We've got a tender coming from a municipal waste utility. They're replacing hydraulic pushers in their sorting halls, because oil leaks cost them more than the machines do. They want an electric cylinder with a servo motor and a push rod, about 300 a year across their sites. Stroke is 700 mm at 250 mm/s, with 10 kN of push or pull all day and 25 kN for short peaks. The load is a sled of up to a tonne, running level on its own rails. If power fails, the rod has to stay put. It should stop within half a millimetre of where it's told. The tender asks for 1,000 km of rod travel at full push.

It bolts down with M12 bolts on flat machined steel beds, which they'll drill to our drawing. The sled has an M22 x 1.5 female thread, 45 deep. With the rod in, we have 1,800 mm of length, 200 of width and 250 of height above the bed, not counting cable plugs. One side is against a wall, so greasing and switch setting must be done from the other. Keep it under 80 kg for their hoist. The halls are dry but full of dust and grit. Their cabinets already have 3 kW servo drives on three-phase 220 V.

Lowest compliant bid wins, so I need it built for about 2,200 euros, motor included. We're a machine shop: milling, turning and grinding. We have no foundry, and only two fitters for assembly, so nothing that has to be scraped or matched by hand.

The designer's answer:

**What the push and speed demand**

10 kN at 250 mm/s is 2.5 kW at the rod. The drives give 3 kW, so at least 83 % of the motor's power must reach the load. A trapezoidal screw wastes more than half and is out. A ball screw, with its bearings, guides and wiper, should reach about 85 %.

A 10 mm lead needs 1,500 rpm for 250 mm/s. A 180-frame motor gives 19 N m there and 47 N m peak: 2π x 0.85 x 19 / 0.010 = 10.1 kN, and 25.1 kN at peak. A 5 mm lead at 3,000 rpm would allow a smaller motor, but a 40 mm screw would then run at a speed value of 40 x 3,000 = 120,000, too fast for a cheap rolled one.

**Motor behind the barrel, not above it**

A motor folded back over the barrel would save length. But the barrel's top is 147.5 mm above the bed, and a 178 mm motor on it would reach 325.5 mm; the limit is 250. Beside the barrel it breaks the 200 mm width. In line, the retracted length comes to 1,607.5 mm, so I put the motor in line.

The motor's 180 mm square flange sets the axis height. At 92 mm it clears the bed by 2 mm.

**Screw, and why its far end needs a bearing**

The screw is 40 x 10, rolled, class 7, with a five-circuit nut rated at 55 kN. At 10 kN its life is (55/10)³ = 166 million turns, or 1,660 km. A ground screw would be more accurate, but class 7 allows 0.052 mm per 300 mm, about 0.12 mm over the stroke. The price aim decides for rolled.

From the thrust bearings to its tip the screw is 910 mm long. As a cantilever with a 34 mm root it would whirl near 1,780 rpm, and the usual 80 % of that is 1,430, below running speed. The nut steadies it, but has play, so I don't count on that. So the tip carries a 6003 bearing in an acetal sleeve that slides inside the hollow rod. Buckling is no concern: with the rod out, 741 mm of screw is loaded, and even with pinned ends it holds about 250 kN.

**Taking the thrust**

Two 7306 angular-contact bearings sit back to back, sealed and greased for life. They are bought as matched pairs, so the fitters set no preload by shim. A push presses their outer rings onto a shoulder in the rear block. A pull goes through a turned cup, the bearing housing, held by six M6 screws: 25 kN / 6 = 4.2 kN each, against about 9 kN of preload in class 8.8. The cup stands 0.6 mm off the block, so the screws always clamp the rings.

The bearings lie mostly inside the barrel. The motor shaft reaches through the coupling's bellows and stops 3 mm short of the screw, which shortens the machine again. The coupling is rated at 60 N m against the 47 N m peak.

**Barrel, piston and rod**

The barrel is a 6063-T6 extrusion, 111 mm square and 900 long. The die gives keyways, switch slots and screw channels in one pass. It weighs about 10 kg; the same section in steel would weigh 29 kg and take the machine past 85 kg. The bore is honed to 95 mm and left bare, so its wear against the bands and keys has to be tested.

The nut must not turn. Two bronze keys on the piston run in the keyways. At 19 N m each flank carries about 193 N on 155 mm², or 1.25 MPa.

The rod is C45 tube, 60 x 46 mm, hard-chromed. Its weakest section is the thread relief, 53 mm outside: 25 kN / 544 mm² = 46 MPa. The rod end is turned from 42CrMo4, with an M22 x 1.5 stud 40 mm long. Its 19.8 mm relief sees 81 MPa. C45 yields above 300 MPa, 42CrMo4 higher. Under 10 kN back and forth the two see 18 and 32 MPa; even tripled by the notches, that is under 100, where C45 endures about 200. At full stroke the middles of the bush and of the piston's bands are only 136.5 mm apart, so the rod must carry no side load from the sled.

**Blocks and feet**

Without a foundry, each block is flame-cut from C45 plate in one piece with its foot and milled all over. A separate foot would add a joint in the thrust path. The spigot and the bearing or bush seat are cut in one set-up, so they are concentric without matching.

The barrel's dowel holes are 5.8 mm for 5 mm dowels. Each block can turn slightly until both soles lie flat on a surface plate, and is then tightened. That replaces scraping.

Each foot takes two M12 bolts, 154 mm apart. Class 8.8 bolts at about 40 kN each would hold 4 x 40 x 0.15 = 24 kN by friction, short of the peak. I call for class 12.9: at 65 kN each they hold 39 kN. The rear pair alone holds only 19.5 kN, so at peaks the barrel passes the rest to the front foot.

The motor plate is milled from 6061-T6. It joins the motor's 200 mm bolt circle to the barrel's 85 mm square; four M10 x 110 screws clamp plate, rear block and barrel together.

**Stopping at the ends**

At top speed the sled holds ½ x 1,000 x 0.25² = 31 J. The turning parts, at an estimated 0.007 kg m², add nearly 90 J: 120 J in all. The limit switches open 1 mm outside the stroke and leave 14 mm. The drive needs about 5 mm at peak torque and 11 mm at rated torque. The 3 mm left then give switch and drive 12 ms to react, to be checked against their data. Beyond that, polyurethane rings 20 mm thick take the blow.

The motor has a 50 N m spring-applied brake, because a ball screw runs back under load. 10 kN turns it with at most 16 N m, and 25 kN with 40 N m.

**Dust and breathing**

Sewn bellows cover the rod, with a wiper behind them and O-rings in shaped grooves at the barrel's ends. At full speed the bellows draw about 0.6 l/s through two filter eyelets. The barrel has a sintered breather, and the rod breathes into the barrel through two 6 mm holes.

**Cables, greasing and service from one side**

The switches, their splitter, three grease nipples, the breather and the plug over the coupling's front screw are all on one side. The leads lie in the barrel's slots up to 50 mm from their plugs, and no cable moves. Motor, brake and encoder sockets face up. The nut and the keys can be greased only with the rod retracted.

With ports on one side only, the machine would suit only a wall on the left, seen from the motor. So the barrel has dowel holes for both ways up, and each block has its port on both sides. For a wall on the right, barrel and piston are turned half round the axis at assembly, and the switches, splitter and breather go with them. A fourth nipple and a second plug close the blocks' ports toward the wall. Each order must state the wall's side.

**Order of assembly**

1. Bolt the piston to the nut, which never leaves the screw. Press on the bearings in their housing and set the locknut.
2. Fit the tip bearing, then bolt this group to the rear block.
3. Screw on the rod, turn the piston's magnets to the service side, slide on the barrel with its ports on that side too, and fit the motor plate and front block. Tighten with both soles on the surface plate.
4. Slide in the motor with its coupling, and tighten the front hub through the access hole.
5. Fit rod end, bellows, switches and plugs.

**Check against the brief**

- Push and pull, 10 kN steady and 25 kN peak: 10.1 and 25.1 kN by calculation, but only if the efficiency reaches 85 % and the existing drives can give the motor its 30 A at peak; to be tested.
- Stroke 700 mm, speed 250 mm/s: met, but that is the motor's rated speed, with nothing in reserve.
- One-tonne sled: not shown yet. Its rails must carry all side load and run true to the rod; the stud has no joint to take up misalignment, so how much it bears has to be worked out and put on the bed drawing.
- Holding without power: met, 50 N m against 40 N m at worst.
- Stopping within 0.5 mm: screw error is about 0.12 mm; nut play, stretch and the screw's growth with heat are still to be measured.
- 1,000 km: the screw gives 1,660 km by calculation at 10 kN, but only 1,000 if 4.5 % of the travel is at 25 kN; the buyer must tell us the peaks' share. Thrust bearings, guides, wiper and bellows are to be tested.
- Length 1,607.5 of 1,800, width 180 of 200, height 217 of 250 mm over the sockets: met.
- Mass: 67 to 71 kg by estimate, under 80; to be weighed.
- M12 bed bolts and M22 x 1.5 thread: met, but the bolts must be class 12.9.
- Greasing and switch setting from one side: met, with the wall on either side, from the same parts. The model shows the machine for a wall on the left, seen from the motor.
- Dust: to be tested.
- 300 a year with two fitters: nothing is scraped or matched, but the hours per machine are still to be worked out.
- 2,200 euros: not costed; quotes, with honing and chroming bought in, and our own hours must be added up before we bid. The rolled screw, the extruded barrel and the flame-cut blocks serve it.

The front buffer is the weak spot. It fills its well after about 10 mm of squeeze and then turns very stiff, so its end force must be worked out and a full-speed run into it must be tested. If the force is too high, it needs a thicker ring in a deeper well. The rear one bulges against the heads of the nut's screws and needs the same test. The 2 mm under the motor also needs a clean, flat bed.

design.py (build123d, millimetres) builds the pieces and their assembly, and ends with product, the parts list, where each made piece names the folder of its shop programs. Its other words: bodies: what moves as one, the first standing still; joins: how the copies of a body hold; joints: a tree, each at 0 in the pose drawn; flexible: thin and springy; stops: copies that meet at the end of a range; couples: gears, screws, belts and cables; cables: drawn only; order: each copy with the way it comes from, and how far; show: about six seconds of the product at work; stands: false if it is held, hung or bolted down; mounted: what a wall, door or bench holds; slings: cloth or cord fast to two bodies; carries: the load of its use; yearly: how many are made in a year; spec: the ratings, loads, sizes and flows of such a product; drives: what moves each axis; tools: tool points with their payload; unit: two parts of one bought reducer or screw; tolerances: datums, sizes and fits that matter, by piece. Part 1 of 2:

FILE: design.py
"""In-line servo electric cylinder, size 111, 700 mm stroke, on two foot blocks, with rod bellows.

Every piece is built with +Z along the cylinder toward the rod's tip, and +Y up.
In the product the barrel runs along +y toward the motor, with its front end at y = 0.
"""
import math

from build123d import *


# ---- The axis
AXIS_H = 92  # above the soles: the motor's flange just clears the bed
STROKE = 700
OVERTRAVEL = 15  # from each end of the stroke to its buffer; from top speed with the payload, the drive stops in 5 to 11
BUFFER_T, BUFFER_GIVE = 20, 12
LEAD, ROD_SIZE = 10, 60
MOTOR_RPM, MOTOR_NM, MOTOR_PEAK_NM = 1500, 19, 47  # 3 kW, 180 frame
EFFICIENCY = 0.85  # screw, bearings, guides and wiper together
THRUST = round(2000 * math.pi * EFFICIENCY * MOTOR_NM / LEAD, -3)
PEAK_THRUST = round(2000 * math.pi * EFFICIENCY * MOTOR_PEAK_NM / LEAD, -3)
PAYLOAD = THRUST / 10  # kg on a guide of its own: the rated thrust as a weight

# ---- Fits and edges; a fit's clearance comes off the shaft
PILOT_PLAY = 0.03  # a spigot in a bored seat
SMALL_EDGE = 0.3
LEAD_IN = 0.5
CHAMFER = 1
BLIND_PITCHES = 4  # a blind hole is drilled this much deeper than its thread
PITCH = {3: 0.5, 4: 0.7, 5: 0.8, 6: 1, 8: 1.25, 10: 1.5, 12: 1.75}  # ISO 261 coarse
TAP_DRILL = {4: 3.3, 6: 5, 8: 6.8, 10: 8.5, 12: 10.2}
CLEAR = {3: 3.4, 4: 4.5, 6: 6.6, 8: 9, 10: 11, 12: 13.5}  # ISO 273 medium
CAP_HEAD = {3: (5.5, 2.5), 4: (7, 3), 6: (10, 5), 8: (13, 6), 10: (16, 8), 12: (18, 10)}  # ISO 4762: head and key

# ---- Barrel
BARREL_W, BARREL_L, BARREL_R = 111, 900, 23
BORE = 95  # honed to H8: it guides the piston and centres both blocks
SLOT_PITCH, SLOT_MOUTH, SLOT_W, SLOT_DEPTH, SLOT_LIP = 40, 5, 6.5, 5, 1.5  # T-slots for cylinder switches
FLUTES, FLUTE_STEP, FLUTE_D, FLUTE_DEPTH = 5, 19, 3.6, 1.2  # on each corner; the step in degrees
KEYWAY_W, KEYWAY_SPAN = 14, 104  # above and below in the bore
DIE_R = 0.5
TIE_M, TIE_SQUARE, TIE_TAP = 10, 85, 28
TIE_CBORE_D, TIE_CBORE_H = 18, 11
DOWEL_D, DOWEL_L, DOWEL_AT = 5, 16, (-31, -48)  # clocks each block; the soles stand on a surface plate while the screws are tightened
DOWEL_HOLE = DOWEL_L / 2 + 1
BARREL_DOWEL_D = 5.8  # clear: the spigot centres each block, which can turn until its sole lies flat
BARREL_DOWELS = [DOWEL_AT, (-DOWEL_AT[0], -DOWEL_AT[1])]  # the second serves when the barrel is turned half round, for a wall on the far side
PLATE_DOWEL_AT = (-DOWEL_AT[0], DOWEL_AT[1])  # clocks the motor plate
ENTRY_Z, ENTRY_L, ENTRY_H = 60, 40, 2.5  # the far slots' lips are cut away here, to let the switches in
PORT_M, PORT_PITCH, PORT_STEP = 10, 1, 20  # grease port and breather in the far side
NIPPLE_M, NIPPLE_PITCH, NIPPLE_L = 8, 1, 6.5  # one each for the nut, the bush and the guide keys, on the far side; a fourth closes the bush's port on the near side
NIPPLE_FLATS, NIPPLE_HEAD_H = 9, 3  # DIN 3405 A
SPLITTER_M, SPLITTER_Z, SPLITTER_PITCH, SPLITTER_TAP, SPLITTER_DRILL = 4, 18, 56, 8, 11  # far side, clear of the foot's bolt

# ---- Both blocks
FOOT_W, FOOT_H, FOOT_R = 175, 25, 6.5
FOOT_M, FOOT_PITCH = 12, 154  # holes for the user's M12 bolts of class 12.9
SPOT_D, SPOT_H = 26, 0.5  # DIN 974-1, for ISO 7089 washers
BLOCK_CHAMFER = 3
SPIGOT_D = BORE - PILOT_PLAY
ORING_ID, ORING_CORD, GROOVE_W, GROOVE_H = 100, 2, 2.7, 1.55
GROOVE_R, GROOVE_SLOPE, GROOVE_BEND = 50.5, 30, 15  # the groove passes inside the T-slots and climbs over the keyways
GROOVE_TOP = (KEYWAY_SPAN + BARREL_W) / 4

# ---- Front block
FRONT_W, FRONT_T = 120, 38
BOSS_D, BOSS_L = 86, 22  # carries the bellows' rear collar
NOSE_D, NOSE_L = 76, 6  # holds the wiper, inside the first folds
FRONT_L = FRONT_T + BOSS_L + NOSE_L
FRONT_SPIGOT_L = 6
LIP_D, LIP_L = 65, 2  # keeps the wiper in
BUSH_D, BUSH_L, BUSH_PRESS = 70, 35, 0.08
BUSH_BORE = ROD_SIZE + 0.06  # closes to the rod's size when the bush is pressed in
BUSH_GROOVE_W, BUSH_GROOVE_H, BUSH_FEED_D = 4, 0.8, 3  # a grease groove outside and one inside, joined by two holes
FEED_Z, FEED_D, FEED_TAP = 31, 4, 10  # from the nipple to the outer groove
WIPER_D, WIPER_L, WIPER_GRIP, WIPER_PRESS = 68, 5, 0.5, 0.15
WIPER_Z = FRONT_L - LIP_L - WIPER_L
BUSH_Z = WIPER_Z - BUSH_L
FRONT_BUFFER_D, FRONT_BUFFER_BORE, BUFFER_RECESS_H = 84, 70, 2
BUFFER_RECESS_D = FRONT_BUFFER_D + 0.5
WELL_D = 90  # the buffer lies in this well, with room to bulge, and the piston's nose follows it in
WELL_Z = BUSH_Z - BUFFER_RECESS_H

# ---- Rear block and motor plate
REAR_W, REAR_T = 126, 75
REAR_SPIGOT_L = 10
ROOM_D, ROOM_L = 95, 65  # for the coupling
ACCESS_M, ACCESS_PITCH, ACCESS_TAP, ACCESS_PLUG_L = 12, 1, 10, 8  # in both sides, for the coupling's front screw
REGISTER_D, REGISTER_L = 96, 6
PLATE_W, PLATE_T, PLATE_CHAMFER = 180, 25, 17
PLATE_SPIGOT_L, PLATE_BORE, PLATE_RECESS_H = 5, 70, 4
REGISTER_IT7 = 0.035  # the plate's spigot is h7 and its recess H7: they keep the motor in line with the screw

# ---- Thrust bearings: two sealed 7306, greased for life, matched back to back; clamped face to face, they have a light preload
THRUST_BORE, THRUST_D, THRUST_W = 30, 72, 19
THRUST_PRESS = 0.015  # the screw's seat is k5
THRUST_SEAL_T, THRUST_SEAL_INSET = 1.4, 0.8
SHOULDER_BORE = 60  # the rear block's shoulder and the housing's floor touch the outer rings only
HOUSING_D, HOUSING_FLOOR, HOUSING_RELIEF, HOUSING_BORE, HOUSING_COLLAR_L = 94, 6, 1, 42, 3
HOUSING_GAP = 0.6  # stays open, so that the screws clamp the outer rings whatever their width
HOUSING_M, HOUSING_SCREWS, HOUSING_PCD, HOUSING_TAP = 6, 6, 83, 13
HOUSING_DOWEL_AT = (0, HOUSING_PCD / 2)
HOUSING_DOWEL_D = 5.2  # clear: the outer rings alone centre the housing
REAR_BUFFER_D, REAR_BUFFER_BORE = 63, 48
LOCKNUT_D, LOCKNUT_L, LOCKNUT_PITCH, GRUB_M, GRUB_L = 45, 9, 1.5, 5, 6  # KMK 6; it stands free behind the bearings while it is set and locked

# ---- Ball screw 40 x 10, with a flanged nut to DIN 69051 form B
SCREW_D, SCREW_COLLAR_D, SCREW_COLLAR_L, SCREW_SEAT_D = 40, 38, 12, 22
BALL_D, SCREW_ROOT, TRACK_PLAY = 7.144, 34, 0.15  # balls of 9/32 inch
BALL_PATH_R = SCREW_ROOT / 2 + BALL_D / 2 + TRACK_PLAY
CIRCUITS, FIRST_CIRCUIT_Z, BALL_STEP = 5, 16, 21  # one turn each, 55 kN dynamic rating to ISO 3408-5; the step in degrees
DEFLECTOR_D, DEFLECTOR_L, NUT_WIPER_D, NUT_WIPER_L, NUT_WIPER_PRESS = 13, 10, 50, 4, 0.08
NUT_D, NUT_L, NUT_FLANGE_D, NUT_FLANGE_T, NUT_FLATS = 63, 80, 93, 14, 70
NUT_M, NUT_PCD, NUT_ANGLES = 8, 78, (-45, -15, 15, 45, 135, 165, 195, 225)
NUT_NOTCH_W, NUT_NOTCH_H = 14, NIPPLE_HEAD_H + 0.5  # ordered with the nut: it keeps the nipple's head inside the flange's rim, and takes its socket
NUT_NOTCH_FLOOR = NUT_FLANGE_D / 2 - NUT_NOTCH_H
TIP_NECK_D, TIP_NECK_L, TIP_FLATS, TIP_FLATS_L = 32, 30, 27, 16  # a spanner holds the screw here while the locknut is tightened
TIP_BORE, TIP_D, TIP_W = 17, 35, 10  # bearing 6003
TIP_COLLAR_D, TIP_COLLAR_L, TIP_L = 21, 7, 14
SHAFT_CLIP_GROOVE, SHAFT_CLIP_T = 16.2, 1  # DIN 471
BORE_CLIP_GROOVE, BORE_CLIP_T = 37, 1.5  # DIN 472
CLIP_PLAY = 0.1

# ---- Metal bellows coupling, size 60; the motor's shaft reaches through its bellows
HUB_D, HUB_L, HUB_GAP, HUB_CLEAR, SHAFT_GAP = 65, 21, 24, 1, 3
WAVES, WAVE_D, WAVE_BORE, WAVE_T = 5, 62, 47, 0.4
HUB_M, HUB_SCREW_DOWN, HUB_SCREW_SEAT, HUB_SCREW_L, HUB_SLIT = 6, 25, 8, 20, 2
SCREW_KEY, MOTOR_KEY = (6, 6, 18, 3.5), (10, 8, 50, 5)  # DIN 6885 A: width, height, length, depth in the shaft
KEY_INSET, KEY_PRESS = 1.5, 0.03  # the seats are P9

# ---- Piston
PISTON_D, PISTON_NOSE_D, PISTON_THREAD_L, PISTON_PILOT_L = 93.5, 86, 23, 7
PISTON_POCKET_L = NUT_L - NUT_FLANGE_T + 1
PISTON_PILOT_Z = PISTON_POCKET_L + PISTON_THREAD_L
PISTON_L = PISTON_PILOT_Z + PISTON_PILOT_L
PISTON_NOSE_Z = PISTON_L - (FRONT_SPIGOT_L + BUSH_Z - BUFFER_T + BUFFER_GIVE + 1)  # the shoulder stays clear of the front spigot
NUT_TAP, NUT_DRILL = 19, 23
BAND_D, BAND_T, BAND_W, BAND_GAP, BAND_GROOVE_W, BAND_Z = BORE - 0.15, 1.5, 9.8, 3, 10, (2, 14)
BAND_SEAT_D = BAND_D - 2 * BAND_T
GUIDE_W, GUIDE_L, GUIDE_R, GUIDE_Z, GUIDE_FLOOR, GUIDE_PLAY = KEYWAY_W - 0.3, 46, 3.5, 49, 42, 0.1  # 1.3 MPa on the flanks at rated torque
GUIDE_H = KEYWAY_SPAN / 2 - 0.4 - GUIDE_FLOOR
GUIDE_M, GUIDE_SCREW_PITCH, GUIDE_CBORE_D, GUIDE_CBORE_H = 4, 24, 8, 4.3
LUBE_W, LUBE_D = 3, 89  # a groove round the piston and across both keys; it stands under the barrel's nipple with the rod retracted
MAGNET_L, MAGNET_W, MAGNET_H, MAGNET_FLOOR, MAGNET_PLAY = 20, 5, 4, 36.5, 0.1  # one under each far slot
MAGNET_Z = PISTON_NOSE_Z - MAGNET_L / 2

# ---- Rod and tip sleeve
ROD_PLAY, ROD_CHROME, ROD_BORE, ROD_L = 0.08, 0.02, 46, 965
ROD_D = ROD_SIZE - ROD_PLAY - 2 * ROD_CHROME  # as ground, before the chrome
ROD_PITCH, ROD_REAR_M, ROD_FRONT_M = 2, 56, 50
ROD_THREAD_L = PISTON_THREAD_L - 1  # short for its diameter, but over twice as strong as the tube's wall
RELIEF_L, RELIEF_DEPTH = 4, 1.5
END_PILOT_D, END_PILOT_L, END_PILOT_PLAY = 52, 6, 0.05
END_PLUG_L = END_PILOT_L + RELIEF_L + ROD_FRONT_M
ROD_MOUTH_L, ROD_SOCKET_THREAD, ROD_SOCKET_L = END_PILOT_L + 1, END_PLUG_L + 3, END_PLUG_L + 9
ROD_FLATS, ROD_FLATS_L, ROD_FLATS_R = 55, 20, 10  # both threads are tightened to 250 N m against these; they never reach the wiper
ROD_FLATS_Z = ROD_L - ROD_SOCKET_L - ROD_FLATS_R - ROD_FLATS_L / 2
ROD_VENT_D = 6  # two holes let the rod breathe into the barrel; they never reach the bush
ROD_VENT_Z = ROD_THREAD_L + PISTON_PILOT_L + ROD_VENT_D / 2 + 1
SLEEVE_D, SLEEVE_L, SLEEVE_LIP, SLEEVE_BORE = ROD_BORE - 0.3, 20, 5, 30
SLEEVE_VENTS, SLEEVE_VENT_D = 4, 4

# ---- Rod end
END_FLANGE_D, END_FLANGE_L = ROD_SIZE - 1, 12  # with spanner flats like the rod's
NECK_D, NECK_L = 49, 26  # carries the bellows' front collar
SHANK_D, SHANK_L, SHANK_FLATS, FLATS_L = 26, 12, 22, 10
STUD_M, STUD_PITCH, STUD_L = 22, 1.5, 40  # M22 x 1.5, a rod thread of ISO 4395
STUD_RELIEF_L, STUD_RELIEF_DEPTH = 3, 1.1
SHANK_Z = END_FLANGE_L + NECK_L
STUD_Z = SHANK_Z + SHANK_L

# ---- Bellows and clamps
BELLOWS_D, FOLDS, FOLD_PITCH, FIRST_FOLD = 98, 40, 4.7, 21.5
BELLOWS_BORE, CLOTH_T = 66, 0.5
SHALLOW_FOLDS, SHALLOW_BORE = 2, NOSE_D + 4  # over the front block's nose
VENT_D, VENT_HOLE, VENT_RIM, VENT_PORE, VENT_PCD, VENT_ANGLES = 14, 11, 0.5, 2.5, 70, (190, 220)  # two filter eyelets in the front wall pass 0.6 l/s
COLLAR_L = 15
CLAMP_W, CLAMP_T = 9, 0.7
WAIST_W, WAIST_H, WAIST_INSET = 11, 1, 2  # each clamp draws its collar into a groove
CLAMP_INSET = WAIST_INSET + (WAIST_W - CLAMP_W) / 2
CLAMP_GAP, EAR_T, EAR_H, CLAMP_M, CLAMP_SCREW_UP, CLAMP_SCREW_L = 3, 2 * CLAMP_T, 8, 3, 4.2, 10
CLAMP_NUT_FLATS, CLAMP_NUT_H = 5.5, 2.4  # ISO 4032 M3
REAR_CLAMP_ANGLE, FRONT_CLAMP_ANGLE = 12, 130

# ---- Servo motor, 180 frame: pilot 114.3, four holes on a 200 circle, shaft 35 x 65
MOTOR_PILOT_D, MOTOR_PILOT_L, MOTOR_M, MOTOR_PCD, SHAFT_D, SHAFT_L = 114.3, 3.2, 12, 200, 35, 65
MOTOR_FLANGE_T, MOTOR_W, MOTOR_FACE_W, MOTOR_RELIEF_R, MOTOR_EDGE = 20, 178, 116, 10, 4
MOTOR_RIB_W, MOTOR_CHANNEL_W, MOTOR_CHANNEL_H, MOTOR_GROOVE_PITCH = 20, 22, 2, 84
MOTOR_BODY_L, MOTOR_SHIELD_T = 220, 8
MOTOR_L = MOTOR_BODY_L + MOTOR_SHIELD_T
COVER_D, COVER_L, COVER_WALL, COVER_PCD = 116, 62, 3, 100
LABEL_W, LABEL_L, LABEL_T, LABEL_Z = 56, 50, 0.5, -116
POWER_SOCKET, BRAKE_SOCKET, ENCODER_SOCKET = (32, 26, 4), (26, 28, 2), (28, 24, 15)  # across, high, pins
POWER_Z, BRAKE_SOCKET_Z, ENCODER_Z = -200, -162, -268
POWER_PAD_W, POWER_PAD_H, ENCODER_PAD_W, ENCODER_PAD_TOP = 40, 10, 38, 82
STATOR_D, STATOR_BORE, STATOR_L, STATOR_Z, STATOR_SLOTS, END_TURNS = 150, 98, 80, -90, 12, 17
ROTOR_D, POLE_T, POLES = 88, 4, 8
FRONT_RACE, REAR_RACE = (40, 80, 18), (30, 62, 16)  # bearings 6208 and 6206
FRONT_RACE_Z, REAR_RACE_Z = -30, -MOTOR_BODY_L
SEAL_D, SEAL_L, SEAL_Z, SEAL_PRESS, SEAL_LIP = 55, 7, -8, 0.15, 0.7  # DIN 3760
BRAKE_D, BRAKE_L, BRAKE_DISC_D, BRAKE_DISC_T = 116, 48, 96, 6
BRAKE_Z = REAR_RACE_Z + REAR_RACE[2]
BRAKE_DISC_Z = BRAKE_Z + BRAKE_L - 12
ENCODER_D, ENCODER_L, ENCODER_SHAFT, BOARD_T = 58, 16, 9, 1.6
CODE_DISC_Z = -MOTOR_L - ENCODER_L + 3

# ---- Limit switches in the far side's slots
SWITCH_L, SWITCH_H, SWITCH_PLAY, SWITCH_M, SWITCH_SCREW_L, LEAD_D = 28, 4.6, 0.2, 3, 4, 2.9
SWITCH_REACH, SWITCH_MARGIN = 11, 1  # a switch senses its magnet this far from its middle; it is slid to its place when set
SWITCH_SCREW_X = SWITCH_L / 2 - 4
SPLITTER_T, SPLITTER_L, SPLITTER_W, PLUG_D, PLUG_L, PLUG_PITCH = 14, 32, 66, 10, 30, SLOT_PITCH
STRIP_BARB, STRIP_WALL = 0.4, 0.6  # a cover strip keeps the long lead in its slot

# ---- Stations along y, with the rod retracted
Y_REAR = BARREL_L + REAR_T
Y_MOTOR = Y_REAR + PLATE_T
Y_MOTOR_SHAFT = Y_MOTOR - SHAFT_L
Y_SCREW_END = Y_MOTOR_SHAFT - SHAFT_GAP
Y_HUBS = (Y_SCREW_END, Y_SCREW_END + HUB_GAP + HUB_L)
Y_THRUST = Y_SCREW_END - HUB_L - HUB_CLEAR - LOCKNUT_L
Y_HOUSING = BARREL_L - REAR_SPIGOT_L - HOUSING_GAP
Y_REAR_BUFFER = Y_THRUST - 2 * THRUST_W - HOUSING_FLOOR
Y_NUT = Y_REAR_BUFFER - BUFFER_T - OVERTRAVEL
Y_PISTON = Y_NUT - NUT_FLANGE_T
Y_ROD = Y_PISTON - PISTON_PILOT_Z + ROD_THREAD_L
Y_ROD_END = Y_ROD - ROD_L
Y_TIP = Y_ROD_END - STUD_Z - STUD_L
Y_TIP_BEARING = -33  # inside the rod, where the bush backs it
Y_MAGNET = Y_PISTON - MAGNET_Z
Y_SWITCHES = (Y_MAGNET + SWITCH_MARGIN + SWITCH_REACH, Y_MAGNET - STROKE - SWITCH_MARGIN - SWITCH_REACH)  # open from just outside the stroke to well into the buffer
Y_LUBE = Y_PISTON - GUIDE_Z
Y_GREASE = Y_NUT - NUT_FLANGE_T / 2
Y_SPLITTER = BARREL_L - SPLITTER_Z
Y_PLUG = Y_SPLITTER - SPLITTER_L / 2 - PLUG_L
Y_LEAD_OUT = Y_PLUG - 50  # the leads leave their slots here
STRIP_L = Y_LEAD_OUT - Y_SWITCHES[1] - SWITCH_L
HOUSING_L = Y_HOUSING - Y_REAR_BUFFER
SHOULDER_Z = Y_REAR - Y_THRUST  # on the rear block
ACCESS_AT = (Y_REAR - Y_SCREW_END + HUB_L / 2, -HUB_SCREW_DOWN)
BELLOWS_WALL_Z = FIRST_FOLD + (FOLDS - 1) * FOLD_PITCH + 2
BELLOWS_L = BELLOWS_WALL_Z + COLLAR_L
NECK_WAIST_Z = Y_ROD_END + FRONT_T + BELLOWS_L - WAIST_INSET - WAIST_W  # on the rod end


def ring_of(pcd, angles):
    return [(pcd / 2 * math.cos(math.radians(a)), pcd / 2 * math.sin(math.radians(a))) for a in angles]


TIES = [(x * TIE_SQUARE / 2, y * TIE_SQUARE / 2) for x, y in ((1, 1), (-1, 1), (-1, -1), (1, -1))]
MOTOR_HOLES = ring_of(MOTOR_PCD, range(45, 360, 90))
HOUSING_HOLES = ring_of(HOUSING_PCD, range(0, 360, 360 // HOUSING_SCREWS))
NUT_HOLES = ring_of(NUT_PCD, NUT_ANGLES)
SPLITTER_HOLES = [(SPLITTER_Z, side * SPLITTER_PITCH / 2) for side in (1, -1)]
PORTS_Z = (BARREL_L - Y_GREASE, BARREL_L - Y_GREASE - PORT_STEP)
LUBE_PORT = (BARREL_L - Y_LUBE, 0)
GUIDE_HOLES = [(side * GUIDE_SCREW_PITCH / 2, 0) for side in (1, -1)]
MAGNET_SEATS = [(MAGNET_Z, side * SLOT_PITCH / 2) for side in (1, -1)]
VENTS = ring_of(VENT_PCD, VENT_ANGLES)
ON_BASE = (Align.CENTER, Align.CENTER, Align.MIN)


# ---------------------------------------------------------------- features
def chamfered(*corners):
    """A half section as (radius, z) points; a third number chamfers that corner."""
    points = []
    for k, (r, z, *size) in enumerate(corners):
        for other in (corners[k - 1], corners[(k + 1) % len(corners)]) if size else ():
            share = size[0] / math.dist((r, z), other[:2])
            points.append((r + (other[0] - r) * share, z + (other[1] - z) * share))
        if not size:
            points.append((r, z))
    return points


def half_section(points):
    with BuildSketch(Plane.XZ) as section:
        Polygon(*points, align=None)
    return section.sketch


def ring_section(outside, bore, z0, z1, *edge):
    return chamfered((bore / 2, z0, *edge), (outside / 2, z0, *edge), (outside / 2, z1, *edge), (bore / 2, z1, *edge))


def holes(face, places, d, depth, lead_in=0.0):
    """Flat-bottomed holes, down from a plane, in the part that is being built."""
    with Locations(face), Locations(*places):
        Cylinder(d / 2, depth, align=(Align.CENTER, Align.CENTER, Align.MAX), mode=Mode.SUBTRACT)
        if lead_in:
            Cone(d / 2, d / 2 + lead_in, lead_in, align=(Align.CENTER, Align.CENTER, Align.MAX), mode=Mode.SUBTRACT)


def tapped(face, places, m, depth, pitch=None):
    """Blind threads, with the drilled hole beyond them."""
    holes(face, places, m - (pitch or PITCH[m]), depth + BLIND_PITCHES * (pitch or PITCH[m]))
    holes(face, places, m, depth)


def spanner_flats(across, z0, length):
    with Locations(*[(0, side * across, z0) for side in (1, -1)]):
        Box(across, across, length, align=ON_BASE, mode=Mode.SUBTRACT)


def front_face(z):
    return Plane.XY.offset(z)


def rear_face(z):
    """Looks toward the motor; its y runs downward."""
    return Plane((0, 0, z), x_dir=(1, 0, 0), z_dir=(0, 0, -1))


def from_behind(places):
    return [(x, -y) for x, y in places]


def far_face(half):
    """The side toward -X; its x runs along the cylinder."""
    return Plane((-half, 0, 0), x_dir=(0, 0, 1), z_dir=(-1, 0, 0))


def near_face(half):
    """The far side turned half round the axis; its y runs downward."""
    return Plane((half, 0, 0), x_dir=(0, 0, 1), z_dir=(1, 0, 0))


def top_face(height):
    """Looks up; its x runs along the cylinder and its y across."""
    return Plane((0, height, 0), x_dir=(0, 0, 1), z_dir=(0, 1, 0))


def plain_ring(outside, bore, length, *edge):
    with BuildPart() as ring:
        revolve(half_section(ring_section(outside, bore, 0, length, *edge)), Axis.Z)
    return ring.part


# ---------------------------------------------------------------- made pieces
def barrel_section(bore=BORE):
    corner = BARREL_W / 2 - BARREL_R
    flutes = ring_of(2 * (BARREL_R + FLUTE_D / 2 - FLUTE_DEPTH), [45 + FLUTE_STEP * (k - FLUTES // 2) for k in range(FLUTES)])
    with BuildSketch() as section:
        RectangleRounded(BARREL_W, BARREL_W, BARREL_R)
        Circle(bore / 2, mode=Mode.SUBTRACT)
        RectangleRounded(KEYWAY_W, KEYWAY_SPAN, DIE_R, mode=Mode.SUBTRACT)
        with PolarLocations(0, 4):
            with Locations(*[(corner + x, corner + y) for x, y in flutes]):
                Circle(FLUTE_D / 2, mode=Mode.SUBTRACT)
            with Locations((BARREL_W / 2, SLOT_PITCH / 2), (BARREL_W / 2, -SLOT_PITCH / 2)):
                Rectangle(2 * SLOT_LIP + 1, SLOT_MOUTH, mode=Mode.SUBTRACT)
                with Locations((-(SLOT_DEPTH + SLOT_LIP) / 2, 0)):
                    RectangleRounded(SLOT_DEPTH - SLOT_LIP, SLOT_W, DIE_R, mode=Mode.SUBTRACT)
        with Locations(*TIES):
            Circle(TAP_DRILL[TIE_M] / 2, mode=Mode.SUBTRACT)
    return section.sketch


def make_barrel():
    with BuildPart() as barrel:
        extrude(barrel_section(), BARREL_L)
        for end in (rear_face(0), front_face(BARREL_L)):
            holes(end, [(0, 0)], BORE - 2 * CHAMFER, 2 * CHAMFER, 2 * CHAMFER)
        holes(front_face(BARREL_L), TIES, TIE_M, TIE_TAP)
        holes(rear_face(0), TIES, TIE_M, TIE_TAP)
        holes(front_face(BARREL_L), BARREL_DOWELS, BARREL_DOWEL_D, DOWEL_HOLE)
        holes(rear_face(0), from_behind(BARREL_DOWELS), BARREL_DOWEL_D, DOWEL_HOLE)
        holes(far_face(BARREL_W / 2), [(z, 0) for z in PORTS_Z], PORT_M, BARREL_W / 4)
        holes(far_face(BARREL_W / 2), [LUBE_PORT], NIPPLE_M, BARREL_W / 4)
        holes(far_face(BARREL_W / 2), SPLITTER_HOLES, TAP_DRILL[SPLITTER_M], SPLITTER_DRILL)
        holes(far_face(BARREL_W / 2), SPLITTER_HOLES, SPLITTER_M, SPLITTER_TAP)
        with BuildSketch(far_face(BARREL_W / 2)), Locations((ENTRY_Z, SLOT_PITCH / 2), (ENTRY_Z, -SLOT_PITCH / 2)):
            SlotOverall(ENTRY_L, SLOT_W + 2 * SWITCH_PLAY)
        extrude(amount=-ENTRY_H, mode=Mode.SUBTRACT)
    return barrel.part


def waist(seat_d, z, run=0.0):
    """Corners of the groove under a clamp, from z onward; run slopes its walls."""
    r = seat_d / 2
    return [(r, z), (r - WAIST_H, z + run), (r - WAIST_H, z + WAIST_W - run), (r, z + WAIST_W)]


def block_outline(width):
    """The square head of a block on its foot, as (x, y, fillet) corners, anticlockwise."""
    w, f, ledge = width / 2, FOOT_W / 2, FOOT_H - AXIS_H
    side = [(f, -AXIS_H, 0), (f, ledge, 0), (w, ledge, FOOT_R), (w, w - BLOCK_CHAMFER, 0), (w - BLOCK_CHAMFER, w, 0)]
    return side + [(-x, y, r) for x, y, r in reversed(side)]


def block_sketch(width):
    with BuildSketch() as outline:
        Polygon(*[(x, y) for x, y, _ in block_outline(width)], align=None)
        fillet([v for v in outline.vertices() if abs(abs(v.X) - width / 2) < 0.01 and v.Y < 0], FOOT_R)
    return outline.sketch


def foot_holes(thickness):
    places = [(thickness / 2, side * FOOT_PITCH / 2) for side in (1, -1)]
    holes(top_face(FOOT_H - AXIS_H + FOOT_R), places, SPOT_D, FOOT_R + SPOT_H)
    holes(top_face(FOOT_H - AXIS_H), places, CLEAR[FOOT_M], FOOT_H)


def groove_outline(grow=0.0):
    """The middle line of the O-ring's groove, or one that much further out, as (x, y, fillet) corners, anticlockwise."""
    r, top, slope = GROOVE_R + grow, GROOVE_TOP + grow, math.radians(GROOVE_SLOPE)
    flat = (r - top * math.cos(slope)) / math.sin(slope)
    side = [(flat, -top, GROOVE_BEND + grow), (r / math.sin(slope), 0, r), (flat, top, GROOVE_BEND + grow)]
    return side + [(-x, -y, bend) for x, y, bend in side]


def groove_sketch(grow=0.0):
    with BuildSketch() as outline:
        Polygon(*[(x, y) for x, y, _ in groove_outline(grow)], align=None)
        for x, y, bend in groove_outline(grow):
            fillet(outline.vertices().sort_by_distance((x, y))[0], bend)
    return outline.sketch


def o_ring_groove(z):
    with BuildSketch(front_face(z)) as ring:
        add(groove_sketch(GROOVE_W / 2))
        add(groove_sketch(-GROOVE_W / 2), mode=Mode.SUBTRACT)
    return ring.sketch


def make_front_block():
    boss, rear = FRONT_T + BOSS_L, -FRONT_SPIGOT_L
    with BuildPart() as block:
        extrude(block_sketch(FRONT_W), FRONT_T)
        revolve(half_section(chamfered((0, rear), (SPIGOT_D / 2, rear, LEAD_IN), (SPIGOT_D / 2, 0), (0, 0))), Axis.Z)
        revolve(half_section(chamfered((0, FRONT_T), (BOSS_D / 2, FRONT_T), *waist(BOSS_D, FRONT_T + WAIST_INSET), (BOSS_D / 2, boss, CHAMFER),
                                       (NOSE_D / 2, boss), (NOSE_D / 2, FRONT_L, CHAMFER), (0, FRONT_L))), Axis.Z)
        holes(front_face(FRONT_L), [(0, 0)], LIP_D, FRONT_L - rear)
        holes(rear_face(rear), [(0, 0)], WIPER_D, WIPER_Z + WIPER_L - rear)
        holes(rear_face(BUSH_Z), [(0, 0)], BUSH_D, BUSH_L, LEAD_IN)
        holes(rear_face(WELL_Z), [(0, 0)], BUFFER_RECESS_D, BUFFER_RECESS_H)
        holes(rear_face(rear), [(0, 0)], WELL_D, WELL_Z - rear, LEAD_IN)
        extrude(o_ring_groove(0), GROOVE_H, dir=(0, 0, 1), mode=Mode.SUBTRACT)
        holes(front_face(FRONT_T), TIES, CLEAR[TIE_M], FRONT_T)
        holes(front_face(FRONT_T), TIES, TIE_CBORE_D, TIE_CBORE_H)
        holes(rear_face(0), from_behind([DOWEL_AT]), DOWEL_D, DOWEL_HOLE)
        for side in (far_face(FRONT_W / 2), near_face(FRONT_W / 2)):
            holes(side, [(FEED_Z, 0)], FEED_D, FRONT_W / 2)
            tapped(side, [(FEED_Z, 0)], NIPPLE_M, FEED_TAP, NIPPLE_PITCH)
        foot_holes(FRONT_T)
    return block.part


def make_rear_block():
    nose = REAR_T + REAR_SPIGOT_L
    with BuildPart() as block:
        extrude(block_sketch(REAR_W), REAR_T)
        revolve(half_section(chamfered((0, REAR_T), (SPIGOT_D / 2, REAR_T), (SPIGOT_D / 2, nose, CHAMFER), (0, nose))), Axis.Z)
        holes(front_face(nose), [(0, 0)], SHOULDER_BORE, nose)
        holes(front_face(nose), [(0, 0)], THRUST_D, nose - SHOULDER_Z, LEAD_IN)
        holes(rear_face(0), [(0, 0)], ROOM_D, ROOM_L)
        holes(rear_face(0), [(0, 0)], REGISTER_D, REGISTER_L, LEAD_IN)
        extrude(o_ring_groove(REAR_T), GROOVE_H, dir=(0, 0, -1), mode=Mode.SUBTRACT)
        holes(front_face(REAR_T), TIES, CLEAR[TIE_M], REAR_T)
        holes(front_face(nose), HOUSING_HOLES, CLEAR[HOUSING_M], nose - ROOM_L)
        holes(front_face(nose), [HOUSING_DOWEL_AT], DOWEL_D, DOWEL_HOLE)
        holes(front_face(REAR_T), [DOWEL_AT], DOWEL_D, DOWEL_HOLE)
        holes(rear_face(0), from_behind([PLATE_DOWEL_AT]), DOWEL_D, DOWEL_HOLE)
        for side in (far_face(REAR_W / 2), near_face(REAR_W / 2)):  # half a turn of the screw brings the hub's screw from one to the other
            holes(side, [ACCESS_AT], ACCESS_M - ACCESS_PITCH, REAR_W / 2)
            holes(side, [ACCESS_AT], ACCESS_M, ACCESS_TAP)
        foot_holes(REAR_T)
    return block.part


def flange_sketch():
    with BuildSketch() as outline:
        Rectangle(PLATE_W, PLATE_W)
        chamfer(outline.vertices(), PLATE_CHAMFER)
    return outline.sketch


def make_motor_plate():
    nose, spigot = PLATE_T + PLATE_SPIGOT_L, (REGISTER_D - PILOT_PLAY) / 2
    with BuildPart() as plate:
        extrude(flange_sketch(), PLATE_T)
        revolve(half_section(chamfered((0, PLATE_T), (spigot, PLATE_T), (spigot, nose, LEAD_IN), (0, nose))), Axis.Z)
        holes(front_face(nose), [(0, 0)], PLATE_BORE, nose)
        holes(rear_face(0), [(0, 0)], MOTOR_PILOT_D, PLATE_RECESS_H, LEAD_IN)
        holes(rear_face(0), TIES, CLEAR[TIE_M], PLATE_T)
        holes(rear_face(0), TIES, TIE_CBORE_D, PLATE_RECESS_H + TIE_CBORE_H)
        holes(rear_face(0), MOTOR_HOLES, MOTOR_M, PLATE_T)
        holes(front_face(PLATE_T), [PLATE_DOWEL_AT], DOWEL_D, DOWEL_HOLE)
    return plate.part


def housing_section():
    outside, seat, relief, bore, collar = HOUSING_D / 2, THRUST_D / 2, SHOULDER_BORE / 2, HOUSING_BORE / 2, REAR_BUFFER_BORE / 2 - 0.1
    floor, nose = HOUSING_L - HOUSING_FLOOR, HOUSING_L + HOUSING_COLLAR_L
    return chamfered((seat, 0, LEAD_IN), (outside, 0, LEAD_IN), (outside, HOUSING_L, CHAMFER), (collar, HOUSING_L), (collar, nose, LEAD_IN), (bore, nose, LEAD_IN),
                     (bore, floor + HOUSING_RELIEF), (relief, floor + HOUSING_RELIEF), (relief, floor), (seat, floor))


def make_bearing_housing():
    """A cup over the thrust bearings: it draws their outer rings onto the rear block's shoulder, and carries the rear buffer."""
    with BuildPart() as housing:
        revolve(half_section(housing_section()), Axis.Z)
        tapped(rear_face(0), HOUSING_HOLES, HOUSING_M, HOUSING_TAP)
        holes(rear_face(0), from_behind([HOUSING_DOWEL_AT]), HOUSING_DOWEL_D, DOWEL_HOLE)
    return housing.part


def groove(r, floor, z, width):
    """Corners of a turned groove, from z onward."""
    return [(r, z), (floor, z), (floor, z + width), (r, z + width)]


def piston_section():
    outside, nose = PISTON_D / 2, PISTON_NOSE_D / 2
    grooves = [p for z in BAND_Z for p in groove(outside, BAND_SEAT_D / 2, z, BAND_GROOVE_W)] + groove(outside, LUBE_D / 2, GUIDE_Z - LUBE_W / 2, LUBE_W)
    return chamfered((NUT_D / 2, 0, LEAD_IN), (outside, 0, LEAD_IN), *grooves, (outside, PISTON_NOSE_Z, LEAD_IN), (nose, PISTON_NOSE_Z), (nose, PISTON_L, LEAD_IN),
                     (ROD_SIZE / 2, PISTON_L, LEAD_IN), (ROD_SIZE / 2, PISTON_PILOT_Z), (ROD_REAR_M / 2, PISTON_PILOT_Z), (ROD_REAR_M / 2, PISTON_POCKET_L), (NUT_D / 2, PISTON_POCKET_L))


def make_piston():
    with BuildPart() as piston:
        revolve(half_section(piston_section()), Axis.Z)
        holes(rear_face(0), NUT_HOLES, TAP_DRILL[NUT_M], NUT_DRILL)
        holes(rear_face(0), NUT_HOLES, NUT_M, NUT_TAP)
        for turn in (0, 180):
            floor = top_face(GUIDE_FLOOR).rotated((0, 0, turn))
            floor.origin = Vector(0, GUIDE_FLOOR, GUIDE_Z).rotate(Axis.Z, turn)
            with BuildSketch(floor):
                RectangleRounded(GUIDE_L + GUIDE_PLAY, GUIDE_W + GUIDE_PLAY, GUIDE_R)
            extrude(amount=GUIDE_H, mode=Mode.SUBTRACT)
            holes(floor, GUIDE_HOLES, GUIDE_M, GUIDE_FLOOR / 2)
        with BuildSketch(far_face(MAGNET_FLOOR)), Locations(*MAGNET_SEATS):
            SlotCenterToCenter(MAGNET_L, MAGNET_W + MAGNET_PLAY)
        extrude(amount=PISTON_D / 2 - MAGNET_FLOOR, mode=Mode.SUBTRACT)
    return piston.part


def make_wear_band():
    with BuildPart() as band:
        revolve(half_section(chamfered((BAND_SEAT_D / 2, 0), (BAND_D / 2, 0), (BAND_D / 2, BAND_W, LEAD_IN), (BAND_SEAT_D / 2, BAND_W))), Axis.Z)
        with Locations((BAND_D / 2, 0, 0)):
            Box(4 * BAND_T, BAND_GAP, BAND_W, align=ON_BASE, mode=Mode.SUBTRACT)
    return band.part


def make_guide_key():
    with BuildPart() as key:
        with BuildSketch():
            RectangleRounded(GUIDE_L, GUIDE_W, GUIDE_R)
        extrude(amount=GUIDE_H)
        chamfer(key.faces().sort_by(Axis.Z)[-1].edges(), SMALL_EDGE)
        with Locations((0, 0, LUBE_D / 2 - GUIDE_FLOOR)):  # grease passes here, and stays as a store
            Box(LUBE_W, KEYWAY_W, GUIDE_H, align=ON_BASE, mode=Mode.SUBTRACT)
        holes(front_face(GUIDE_H), GUIDE_HOLES, CLEAR[GUIDE_M], GUIDE_H)
        holes(front_face(GUIDE_H), GUIDE_HOLES, GUIDE_CBORE_D, GUIDE_CBORE_H)
    return key.part


def threaded_end(major, shoulder, length):
    """Corners of a male thread that starts at a shoulder, with its relief, and runs toward the motor."""
    r, root = major / 2, major / 2 - RELIEF_DEPTH
    return [(root, shoulder), (root, shoulder - RELIEF_L), (r, shoulder - RELIEF_L), (r, shoulder - length, RELIEF_DEPTH)]


def rod_section():
    outside, bore, socket = ROD_D / 2, ROD_BORE / 2, ROD_FRONT_M / 2
    core, mouth = socket - ROD_PITCH / 2, END_PILOT_D / 2
    return chamfered((bore, 0, CHAMFER), *reversed(threaded_end(ROD_REAR_M, ROD_THREAD_L, ROD_THREAD_L)), (outside, ROD_THREAD_L, LEAD_IN), (outside, ROD_L, CHAMFER),
                     (mouth, ROD_L, LEAD_IN), (mouth, ROD_L - ROD_MOUTH_L), (socket, ROD_L - ROD_MOUTH_L),
                     (socket, ROD_L - ROD_SOCKET_THREAD), (core, ROD_L - ROD_SOCKET_THREAD), (core, ROD_L - ROD_SOCKET_L), (bore, ROD_L - ROD_SOCKET_L))


def make_rod():
    with BuildPart() as rod:
        revolve(half_section(rod_section()), Axis.Z)
        with BuildSketch(top_face(0)), Locations(*[(ROD_FLATS_Z, side * (ROD_FLATS / 2 + ROD_FLATS_R)) for side in (1, -1)]):
            SlotCenterToCenter(ROD_FLATS_L, 2 * ROD_FLATS_R)  # round run-outs let the wiper pass when it is fitted
        extrude(amount=ROD_SIZE / 2, both=True, mode=Mode.SUBTRACT)
        holes(top_face(ROD_SIZE / 2), [(ROD_VENT_Z, 0)], ROD_VENT_D, ROD_SIZE)
    return rod.part


def rod_end_section():
    flange, pilot, stud, tip = END_FLANGE_D / 2, (END_PILOT_D - END_PILOT_PLAY) / 2, STUD_M / 2, STUD_Z + STUD_L
    root = stud - STUD_RELIEF_DEPTH
    return chamfered((0, -END_PLUG_L), *reversed(threaded_end(ROD_FRONT_M, -END_PILOT_L, END_PLUG_L - END_PILOT_L)), (pilot, -END_PILOT_L, LEAD_IN), (pilot, 0),
                     (flange, 0, LEAD_IN), (flange, END_FLANGE_L, CHAMFER),
                     (NECK_D / 2, END_FLANGE_L), *waist(NECK_D, NECK_WAIST_Z), (NECK_D / 2, SHANK_Z, CHAMFER), (SHANK_D / 2, SHANK_Z), (SHANK_D / 2, STUD_Z, LEAD_IN),
                     (root, STUD_Z), (root, STUD_Z + STUD_RELIEF_L), (stud, STUD_Z + STUD_RELIEF_L), (stud, tip, STUD_PITCH), (0, tip))


def make_rod_end():
    with BuildPart() as end:
        revolve(half_section(rod_end_section()), Axis.Z)
        spanner_flats(ROD_FLATS, 0, END_FLANGE_L)
        spanner_flats(SHANK_FLATS, STUD_Z - FLATS_L, FLATS_L)
    return end.part


def bush_section():
    outside, bore, z = (BUSH_D + BUSH_PRESS) / 2, BUSH_BORE / 2, FEED_Z - BUSH_Z - BUSH_GROOVE_W / 2
    return chamfered((bore, 0, LEAD_IN), (outside, 0, LEAD_IN), *groove(outside, outside - BUSH_GROOVE_H, z, BUSH_GROOVE_W), (outside, BUSH_L, LEAD_IN), (bore, BUSH_L, LEAD_IN),
                     *reversed(groove(bore, bore + BUSH_GROOVE_H, z, BUSH_GROOVE_W)))


def make_rod_bush():
    with BuildPart() as bush:
        revolve(half_section(bush_section()), Axis.Z)
        holes(top_face(BUSH_D / 2), [(FEED_Z - BUSH_Z, 0)], BUSH_FEED_D, BUSH_D)
    return bush.part


def sleeve_section():
    outside, seat = SLEEVE_D / 2, TIP_D / 2
    return chamfered((SLEEVE_BORE / 2, 0), (outside, 0, CHAMFER), (outside, SLEEVE_L, CHAMFER), (seat, SLEEVE_L, LEAD_IN),
                     *reversed(groove(seat, BORE_CLIP_GROOVE / 2, SLEEVE_LIP + TIP_W, BORE_CLIP_T + CLIP_PLAY)), (seat, SLEEVE_LIP), (SLEEVE_BORE / 2, SLEEVE_LIP))


def make_tip_sleeve():
    with BuildPart() as sleeve:
        revolve(half_section(sleeve_section()), Axis.Z)
        with PolarLocations(SLEEVE_D / 2, SLEEVE_VENTS, 45):  # flutes let the air in the rod pass
            Cylinder(SLEEVE_VENT_D / 2, SLEEVE_L, align=ON_BASE, mode=Mode.SUBTRACT)
    return sleeve.part


def make_front_buffer():
    return plain_ring(FRONT_BUFFER_D, FRONT_BUFFER_BORE, BUFFER_T)


def make_rear_buffer():
    return plain_ring(REAR_BUFFER_D, REAR_BUFFER_BORE, BUFFER_T)


# ---------------------------------------------------------------- bought: screw, bearings, coupling
def keyseat(shaft_d, key, z0, press=KEY_PRESS):
    width, height, length, depth = key
    with BuildSketch(top_face(shaft_d / 2 - depth)) as seat, Locations((z0 + length / 2, 0)):
        SlotOverall(length, width - press)
    return seat.sketch


def make_key(key):
    width, height, length, _ = key
    with BuildPart() as part:
        extrude(keyseat(0, (width, height, length, 0), 0, press=0), height)
    return part.part


SCREW_THREAD_Z = Y_SCREW_END - Y_THRUST + 2  # the locknut's thread runs on under the first ring
SCREW_SHOULDER_Z = Y_SCREW_END - Y_THRUST + 2 * THRUST_W
SCREW_TIP_Z = Y_SCREW_END - Y_TIP_BEARING
CIRCUIT_STARTS = [FIRST_CIRCUIT_Z + k * LEAD * (1 + 1 / CIRCUITS) for k in range(CIRCUITS)]


def track_angle(z):
    """Where the right-handed track passes z of the nut, with the rod retracted."""
    return 360 * (z + Y_SCREW_END - Y_NUT) / LEAD


DEFLECTOR_SEATS = [Rot(0, 0, track_angle(z)) * Pos(SCREW_D / 2 + TRACK_PLAY, 0, z + LEAD / 2) * Rot(0, 90, 0) for z in CIRCUIT_STARTS]


def track_turn():
    with BuildPart(mode=Mode.PRIVATE) as turn:
        with BuildLine() as path:
            Helix(LEAD, LEAD, BALL_PATH_R)
        with BuildSketch(Plane(path.line @ 0, z_dir=path.line % 0)):
            Circle(BALL_D / 2 + TRACK_PLAY)
        sweep(is_frenet=True)
    return turn.part


def make_ball_screw():
    start, neck, tip = SCREW_SHOULDER_Z + SCREW_COLLAR_L, SCREW_TIP_Z - TIP_COLLAR_L, TIP_BORE / 2
    end, seat = neck - TIP_NECK_L, (THRUST_BORE + THRUST_PRESS) / 2
    with BuildPart() as screw:
        revolve(half_section(chamfered(
            (0, 0), (SCREW_SEAT_D / 2, 0, LEAD_IN), (SCREW_SEAT_D / 2, HUB_L), (THRUST_BORE / 2, HUB_L, CHAMFER),
            (THRUST_BORE / 2, SCREW_THREAD_Z), (seat, SCREW_THREAD_Z + LEAD_IN), (seat, SCREW_SHOULDER_Z),
            (SCREW_COLLAR_D / 2, SCREW_SHOULDER_Z), (SCREW_COLLAR_D / 2, start), (SCREW_D / 2, start), (SCREW_D / 2, end, CHAMFER), (TIP_NECK_D / 2, end), (TIP_NECK_D / 2, neck, CHAMFER),
            (TIP_COLLAR_D / 2, neck), (TIP_COLLAR_D / 2, SCREW_TIP_Z), (tip, SCREW_TIP_Z), *groove(tip, SHAFT_CLIP_GROOVE / 2, SCREW_TIP_Z + TIP_W, SHAFT_CLIP_T + CLIP_PLAY),
            (tip, SCREW_TIP_Z + TIP_L, LEAD_IN), (0, SCREW_TIP_Z + TIP_L))), Axis.Z)
        extrude(keyseat(SCREW_SEAT_D, SCREW_KEY, KEY_INSET), SCREW_KEY[1], mode=Mode.SUBTRACT)
        spanner_flats(TIP_FLATS, neck - TIP_FLATS_L, TIP_FLATS_L)
        with Locations(*[(0, 0, k * LEAD) for k in range(math.ceil(start / LEAD), math.ceil((end + BALL_D) / LEAD))]):
            add(track_turn(), mode=Mode.SUBTRACT)
    return screw.part


def make_ball_nut():
    bore, body = SCREW_D / 2 + 0.6, (NUT_D - PILOT_PLAY) / 2
    balls = [z + LEAD * a / 360 for z in CIRCUIT_STARTS for a in range(2 * BALL_STEP, 360 - BALL_STEP * 3 // 2, BALL_STEP)]
    with BuildPart() as nut:
        revolve(half_section(chamfered((bore, 0), (NUT_FLANGE_D / 2, 0, LEAD_IN), (NUT_FLANGE_D / 2, NUT_FLANGE_T, LEAD_IN), (body, NUT_FLANGE_T), (body, NUT_L, CHAMFER), (bore, NUT_L))), Axis.Z)
        Box(NUT_FLANGE_D + 1, NUT_FLATS, NUT_L, align=ON_BASE, mode=Mode.INTERSECT)
        holes(front_face(NUT_FLANGE_T), NUT_HOLES, CLEAR[NUT_M], NUT_FLANGE_T)
        with BuildSketch(far_face(NUT_NOTCH_FLOOR)), Locations((NUT_FLANGE_T / 2, 0)):
            Rectangle(NUT_FLANGE_T, NUT_NOTCH_W)
        extrude(amount=2 * NUT_NOTCH_H, mode=Mode.SUBTRACT)
        holes(far_face(NUT_NOTCH_FLOOR), [(NUT_FLANGE_T / 2, 0)], NIPPLE_M, NIPPLE_L + 2)
        holes(far_face(NUT_FLANGE_D / 2), [(NUT_FLANGE_T / 2, 0)], NIPPLE_M / 2, NUT_FLANGE_D / 2)
        holes(rear_face(0), [(0, 0)], NUT_WIPER_D, NUT_WIPER_L)
        holes(front_face(NUT_L), [(0, 0)], NUT_WIPER_D, NUT_WIPER_L)
        with Locations(*DEFLECTOR_SEATS):
            Cylinder(DEFLECTOR_D / 2, NUT_D / 2, mode=Mode.SUBTRACT)
        with Locations(*[Rot(0, 0, track_angle(z)) * Pos(BALL_PATH_R, 0, z) for z in balls]):
            Sphere(BALL_D / 2, rotation=(0, 90, 0))
    return nut.part


def make_deflector():
    """Its slanted channel lifts the balls over the crest, back to the start of their turn."""
    with BuildPart() as deflector:
        Cylinder(DEFLECTOR_D / 2, DEFLECTOR_L, align=ON_BASE)
        with Locations(Rot(0, 0, 45) * Pos(0, 0, BALL_D / 2 - 1)):
            Cylinder(BALL_D / 2 + TRACK_PLAY, 2 * DEFLECTOR_D, rotation=(0, 90, 0), mode=Mode.SUBTRACT)
    return deflector.part


def make_grease_nipple():
    with BuildPart() as nipple:
        with BuildSketch():
            RegularPolygon(NIPPLE_FLATS / 2, 6, major_radius=False)
        extrude(amount=NIPPLE_HEAD_H)
        Cylinder(NIPPLE_M / 2, NIPPLE_L, align=(Align.CENTER, Align.CENTER, Align.MAX))
        holes(front_face(NIPPLE_HEAD_H), [(0, 0)], 2, NIPPLE_HEAD_H + NIPPLE_L, 1.5)  # the passage and its funnel
    return nipple.part


def race_sizes(bore, outside):
    """Radii of the balls' path and of a ball, and the diameters of the two lands."""
    path, ball = (bore + outside) / 4, (outside - bore) * 0.15
    return path, ball, 2 * path - 1.1 * ball, 2 * path + 1.1 * ball


def make_inner_ring(bore, outside, width):
    """The inner ring of a ball bearing, with its balls."""
    path, ball, land, _ = race_sizes(bore, outside)
    with BuildPart() as ring:
        revolve(half_section(ring_section(land, bore, 0, width, LEAD_IN)), Axis.Z)
        with Locations((0, 0, width / 2)), PolarLocations(path, int(2.6 * path / ball)):
            Sphere(ball, rotation=(0, 90, 0))
    return ring.part


def make_outer_ring(bore, outside, width):
    path, ball, _, land = race_sizes(bore, outside)
    with BuildPart() as ring:
        revolve(half_section(ring_section(outside, land, 0, width, LEAD_IN)), Axis.Z)
        with Locations((0, 0, width / 2)):
            Torus(path, ball + 0.05, mode=Mode.SUBTRACT)
    return ring.part

def make_thrust_seal():
    """It sits in the outer ring, and its lip rubs on the inner one."""
    lip, rim = (land / 2 for land in race_sizes(THRUST_BORE, THRUST_D)[2:])
    t = THRUST_SEAL_T
    with BuildPart() as seal:
        revolve(half_section([(rim, 0), (rim, t), (lip + t, t), (lip - t / 10, t / 2), (lip + t, 0)]), Axis.Z)
    return seal.part


def make_circlip(outside, bore, thickness, gap):
    with BuildPart() as clip:
        revolve(half_section(ring_section(outside, bore, 0, thickness)), Axis.Z)
        with Locations((0, outside / 2, 0)):
            Box(gap, outside / 2, thickness, align=ON_BASE, mode=Mode.SUBTRACT)
    return clip.part


def make_locknut():
    with BuildPart() as nut:
        revolve(half_section(ring_section(LOCKNUT_D, THRUST_BORE, 0, LOCKNUT_L, LEAD_IN)), Axis.Z)
        with PolarLocations(LOCKNUT_D / 2, 4, 45):  # for a hook or socket spanner
            Box(4, 5, LOCKNUT_L, align=ON_BASE, mode=Mode.SUBTRACT)
        holes(top_face(LOCKNUT_D / 2), [(LOCKNUT_L / 2, 0)], GRUB_M, LOCKNUT_D / 2)
    return nut.part


def sectors(bore, outside, count, span, start=0.0):
    """Evenly spaced pieces of a ring, each span degrees wide."""
    with BuildSketch() as pieces:
        for k in range(count):
            Polygon((0, 0), *ring_of(2 * outside, [start + 360 * k / count + side * span / 2 for side in (-1, 1)]), align=None)
        Circle(outside / 2, mode=Mode.INTERSECT)
        Circle(bore / 2, mode=Mode.SUBTRACT)
    return pieces.sketch


def make_hub(bore, key):
    """A keyed clamp hub, slit below; its screw lies across, with its head toward the far side."""
    width, height, _, depth = key
    with BuildPart() as hub:
        revolve(half_section(ring_section(HUB_D, bore, 0, HUB_L, LEAD_IN)), Axis.Z)
        Box(width, bore / 2 - depth + height + 0.3, HUB_L, align=(Align.CENTER, Align.MIN, Align.MIN), mode=Mode.SUBTRACT)
        Box(HUB_SLIT, HUB_D, HUB_L, align=(Align.CENTER, Align.MAX, Align.MIN), mode=Mode.SUBTRACT)
        screw = [(HUB_L / 2, -HUB_SCREW_DOWN)]
        holes(far_face(HUB_D / 2), screw, HUB_M, HUB_D)
        holes(far_face(HUB_D / 2), screw, CLEAR[HUB_M], HUB_D / 2)
        holes(far_face(HUB_D / 2), screw, CAP_HEAD[HUB_M][0] + 1, HUB_D / 2 - HUB_SCREW_SEAT)
    return hub.part


def make_coupling_bellows():
    crest, root, pitch = WAVE_D / 2, WAVE_BORE / 2, HUB_GAP / WAVES
    outside = [p for k in range(WAVES) for p in groove(root + WAVE_T, crest, (k + 0.25) * pitch, pitch / 2)]
    inside = [p for k in range(WAVES) for p in groove(root, crest - WAVE_T, (k + 0.25) * pitch + WAVE_T, pitch / 2 - 2 * WAVE_T)]
    with BuildPart() as bellows:
        revolve(half_section([(root, 0), (root + WAVE_T, 0), *outside, (root + WAVE_T, HUB_GAP), (root, HUB_GAP), *inside[::-1]]), Axis.Z)
    return bellows.part


# ---------------------------------------------------------------- bought: seals, bellows, small parts
def make_cap_screw(m, length):
    head, key = CAP_HEAD[m]
    with BuildPart() as screw:
        revolve(half_section(chamfered((0, -length), (m / 2, -length, min(0.6, 0.12 * m)), (m / 2, 0), (head / 2, 0), (head / 2, m, 0.09 * m), (0, m))), Axis.Z)
        with BuildSketch(front_face(m)):
            RegularPolygon(key / 2, 6, major_radius=False)
        extrude(amount=-0.55 * m, mode=Mode.SUBTRACT)
    return screw.part


def make_dowel():
    with BuildPart() as dowel:
        revolve(half_section(chamfered((0, 0), (DOWEL_D / 2, 0, LEAD_IN), (DOWEL_D / 2, DOWEL_L, LEAD_IN), (0, DOWEL_L))), Axis.Z)
    return dowel.part


def make_o_ring():
    with BuildPart() as ring:
        path = groove_sketch().wire()
        with BuildSketch(Plane(path @ 0, z_dir=path % 0)):
            Circle(ORING_CORD / 2)
        sweep(path=path)
    return ring.part


def make_wiper():
    """Drawn free; the rod spreads its lip."""
    lip, case = ROD_SIZE / 2 - WIPER_GRIP, WIPER_D / 2 + WIPER_PRESS
    with BuildPart() as wiper:
        revolve(half_section([(lip + 1, 0), (case, 0), (case, WIPER_L), (lip + 2, WIPER_L), (lip + 1, WIPER_L + 1.5), (lip, WIPER_L + 1.5), (lip, WIPER_L), (lip + 1, WIPER_L / 2)]), Axis.Z)
    return wiper.part


def make_bellows():
    crest, rear, front = BELLOWS_D / 2, BOSS_D / 2, NECK_D / 2
    folds = [(FIRST_FOLD + k * FOLD_PITCH, (SHALLOW_BORE if k < SHALLOW_FOLDS else BELLOWS_BORE) / 2) for k in range(FOLDS)]
    outer = [p for z, root in folds for p in ((crest - 1.2, z - 2), (crest, z - 0.8), (crest, z + 0.8), (crest - 1.2, z + 2), (root + 2 * CLOTH_T, z + FOLD_PITCH / 2))]
    inner = [p for z, root in folds for p in ((crest - 1.6, z - 1), (crest - 1.6, z + 1), (root, z + FOLD_PITCH / 2 - 0.7), (root, z + FOLD_PITCH / 2 + 0.7))]
    rear_collar = [(rear, 0), *waist(BOSS_D, WAIST_INSET, WAIST_H)]
    front_collar = [*waist(NECK_D, BELLOWS_L - WAIST_INSET - WAIST_W, WAIST_H), (front, BELLOWS_L)]
    outside = [*[(r + CLOTH_T, z) for r, z in rear_collar], (rear + CLOTH_T, FIRST_FOLD - 2), *outer[:-1], (front + CLOTH_T, BELLOWS_WALL_Z), *[(r + CLOTH_T, z) for r, z in front_collar]]
    inside = [*rear_collar, (rear, FIRST_FOLD - 1), *inner[:-2], (front, BELLOWS_WALL_Z - 2 * CLOTH_T), *front_collar]
    with BuildPart() as bellows:
        revolve(half_section(outside + inside[::-1]), Axis.Z)
        holes(front_face(BELLOWS_WALL_Z), VENTS, VENT_HOLE, 2 * CLOTH_T)
    return bellows.part


def make_bellows_vent():
    rim, inner = VENT_D / 2, -2 * CLOTH_T
    with BuildPart() as vent:
        revolve(half_section([(0, inner - VENT_RIM), (rim, inner - VENT_RIM), *groove(rim, VENT_HOLE / 2, inner, -inner), (rim, VENT_RIM), (0, VENT_RIM)]), Axis.Z)
        holes(front_face(VENT_RIM), [(0, 0), *ring_of(VENT_HOLE - VENT_PORE - 2 * VENT_RIM, range(0, 360, 45))], VENT_PORE, 2 * VENT_RIM - inner)
    return vent.part


def make_magnet():
    with BuildPart() as magnet:
        Box(MAGNET_L, MAGNET_W, MAGNET_H, align=ON_BASE)
    return magnet.part


def clamp_radius(seat_d):
    """The band squeezes the cloth in the groove."""
    return seat_d / 2 - WAIST_H + CLOTH_T * 0.6


def make_band_clamp(seat_d):
    """A strip whose ends are folded up into two ears; a screw and nut draw them together."""
    r = clamp_radius(seat_d)
    with BuildPart() as clamp:
        with BuildSketch():
            Circle(r + CLAMP_T)
            Rectangle(r + EAR_H, CLAMP_GAP + 2 * EAR_T, align=(Align.MIN, Align.CENTER))
            Circle(r, mode=Mode.SUBTRACT)
            Rectangle(r + EAR_H, CLAMP_GAP, align=(Align.MIN, Align.CENTER), mode=Mode.SUBTRACT)
        extrude(amount=CLAMP_W)
        holes(top_face(CLAMP_GAP / 2 + EAR_T), [(CLAMP_W / 2, r + CLAMP_SCREW_UP)], CLEAR[CLAMP_M], CLAMP_GAP + 2 * EAR_T)
    return clamp.part
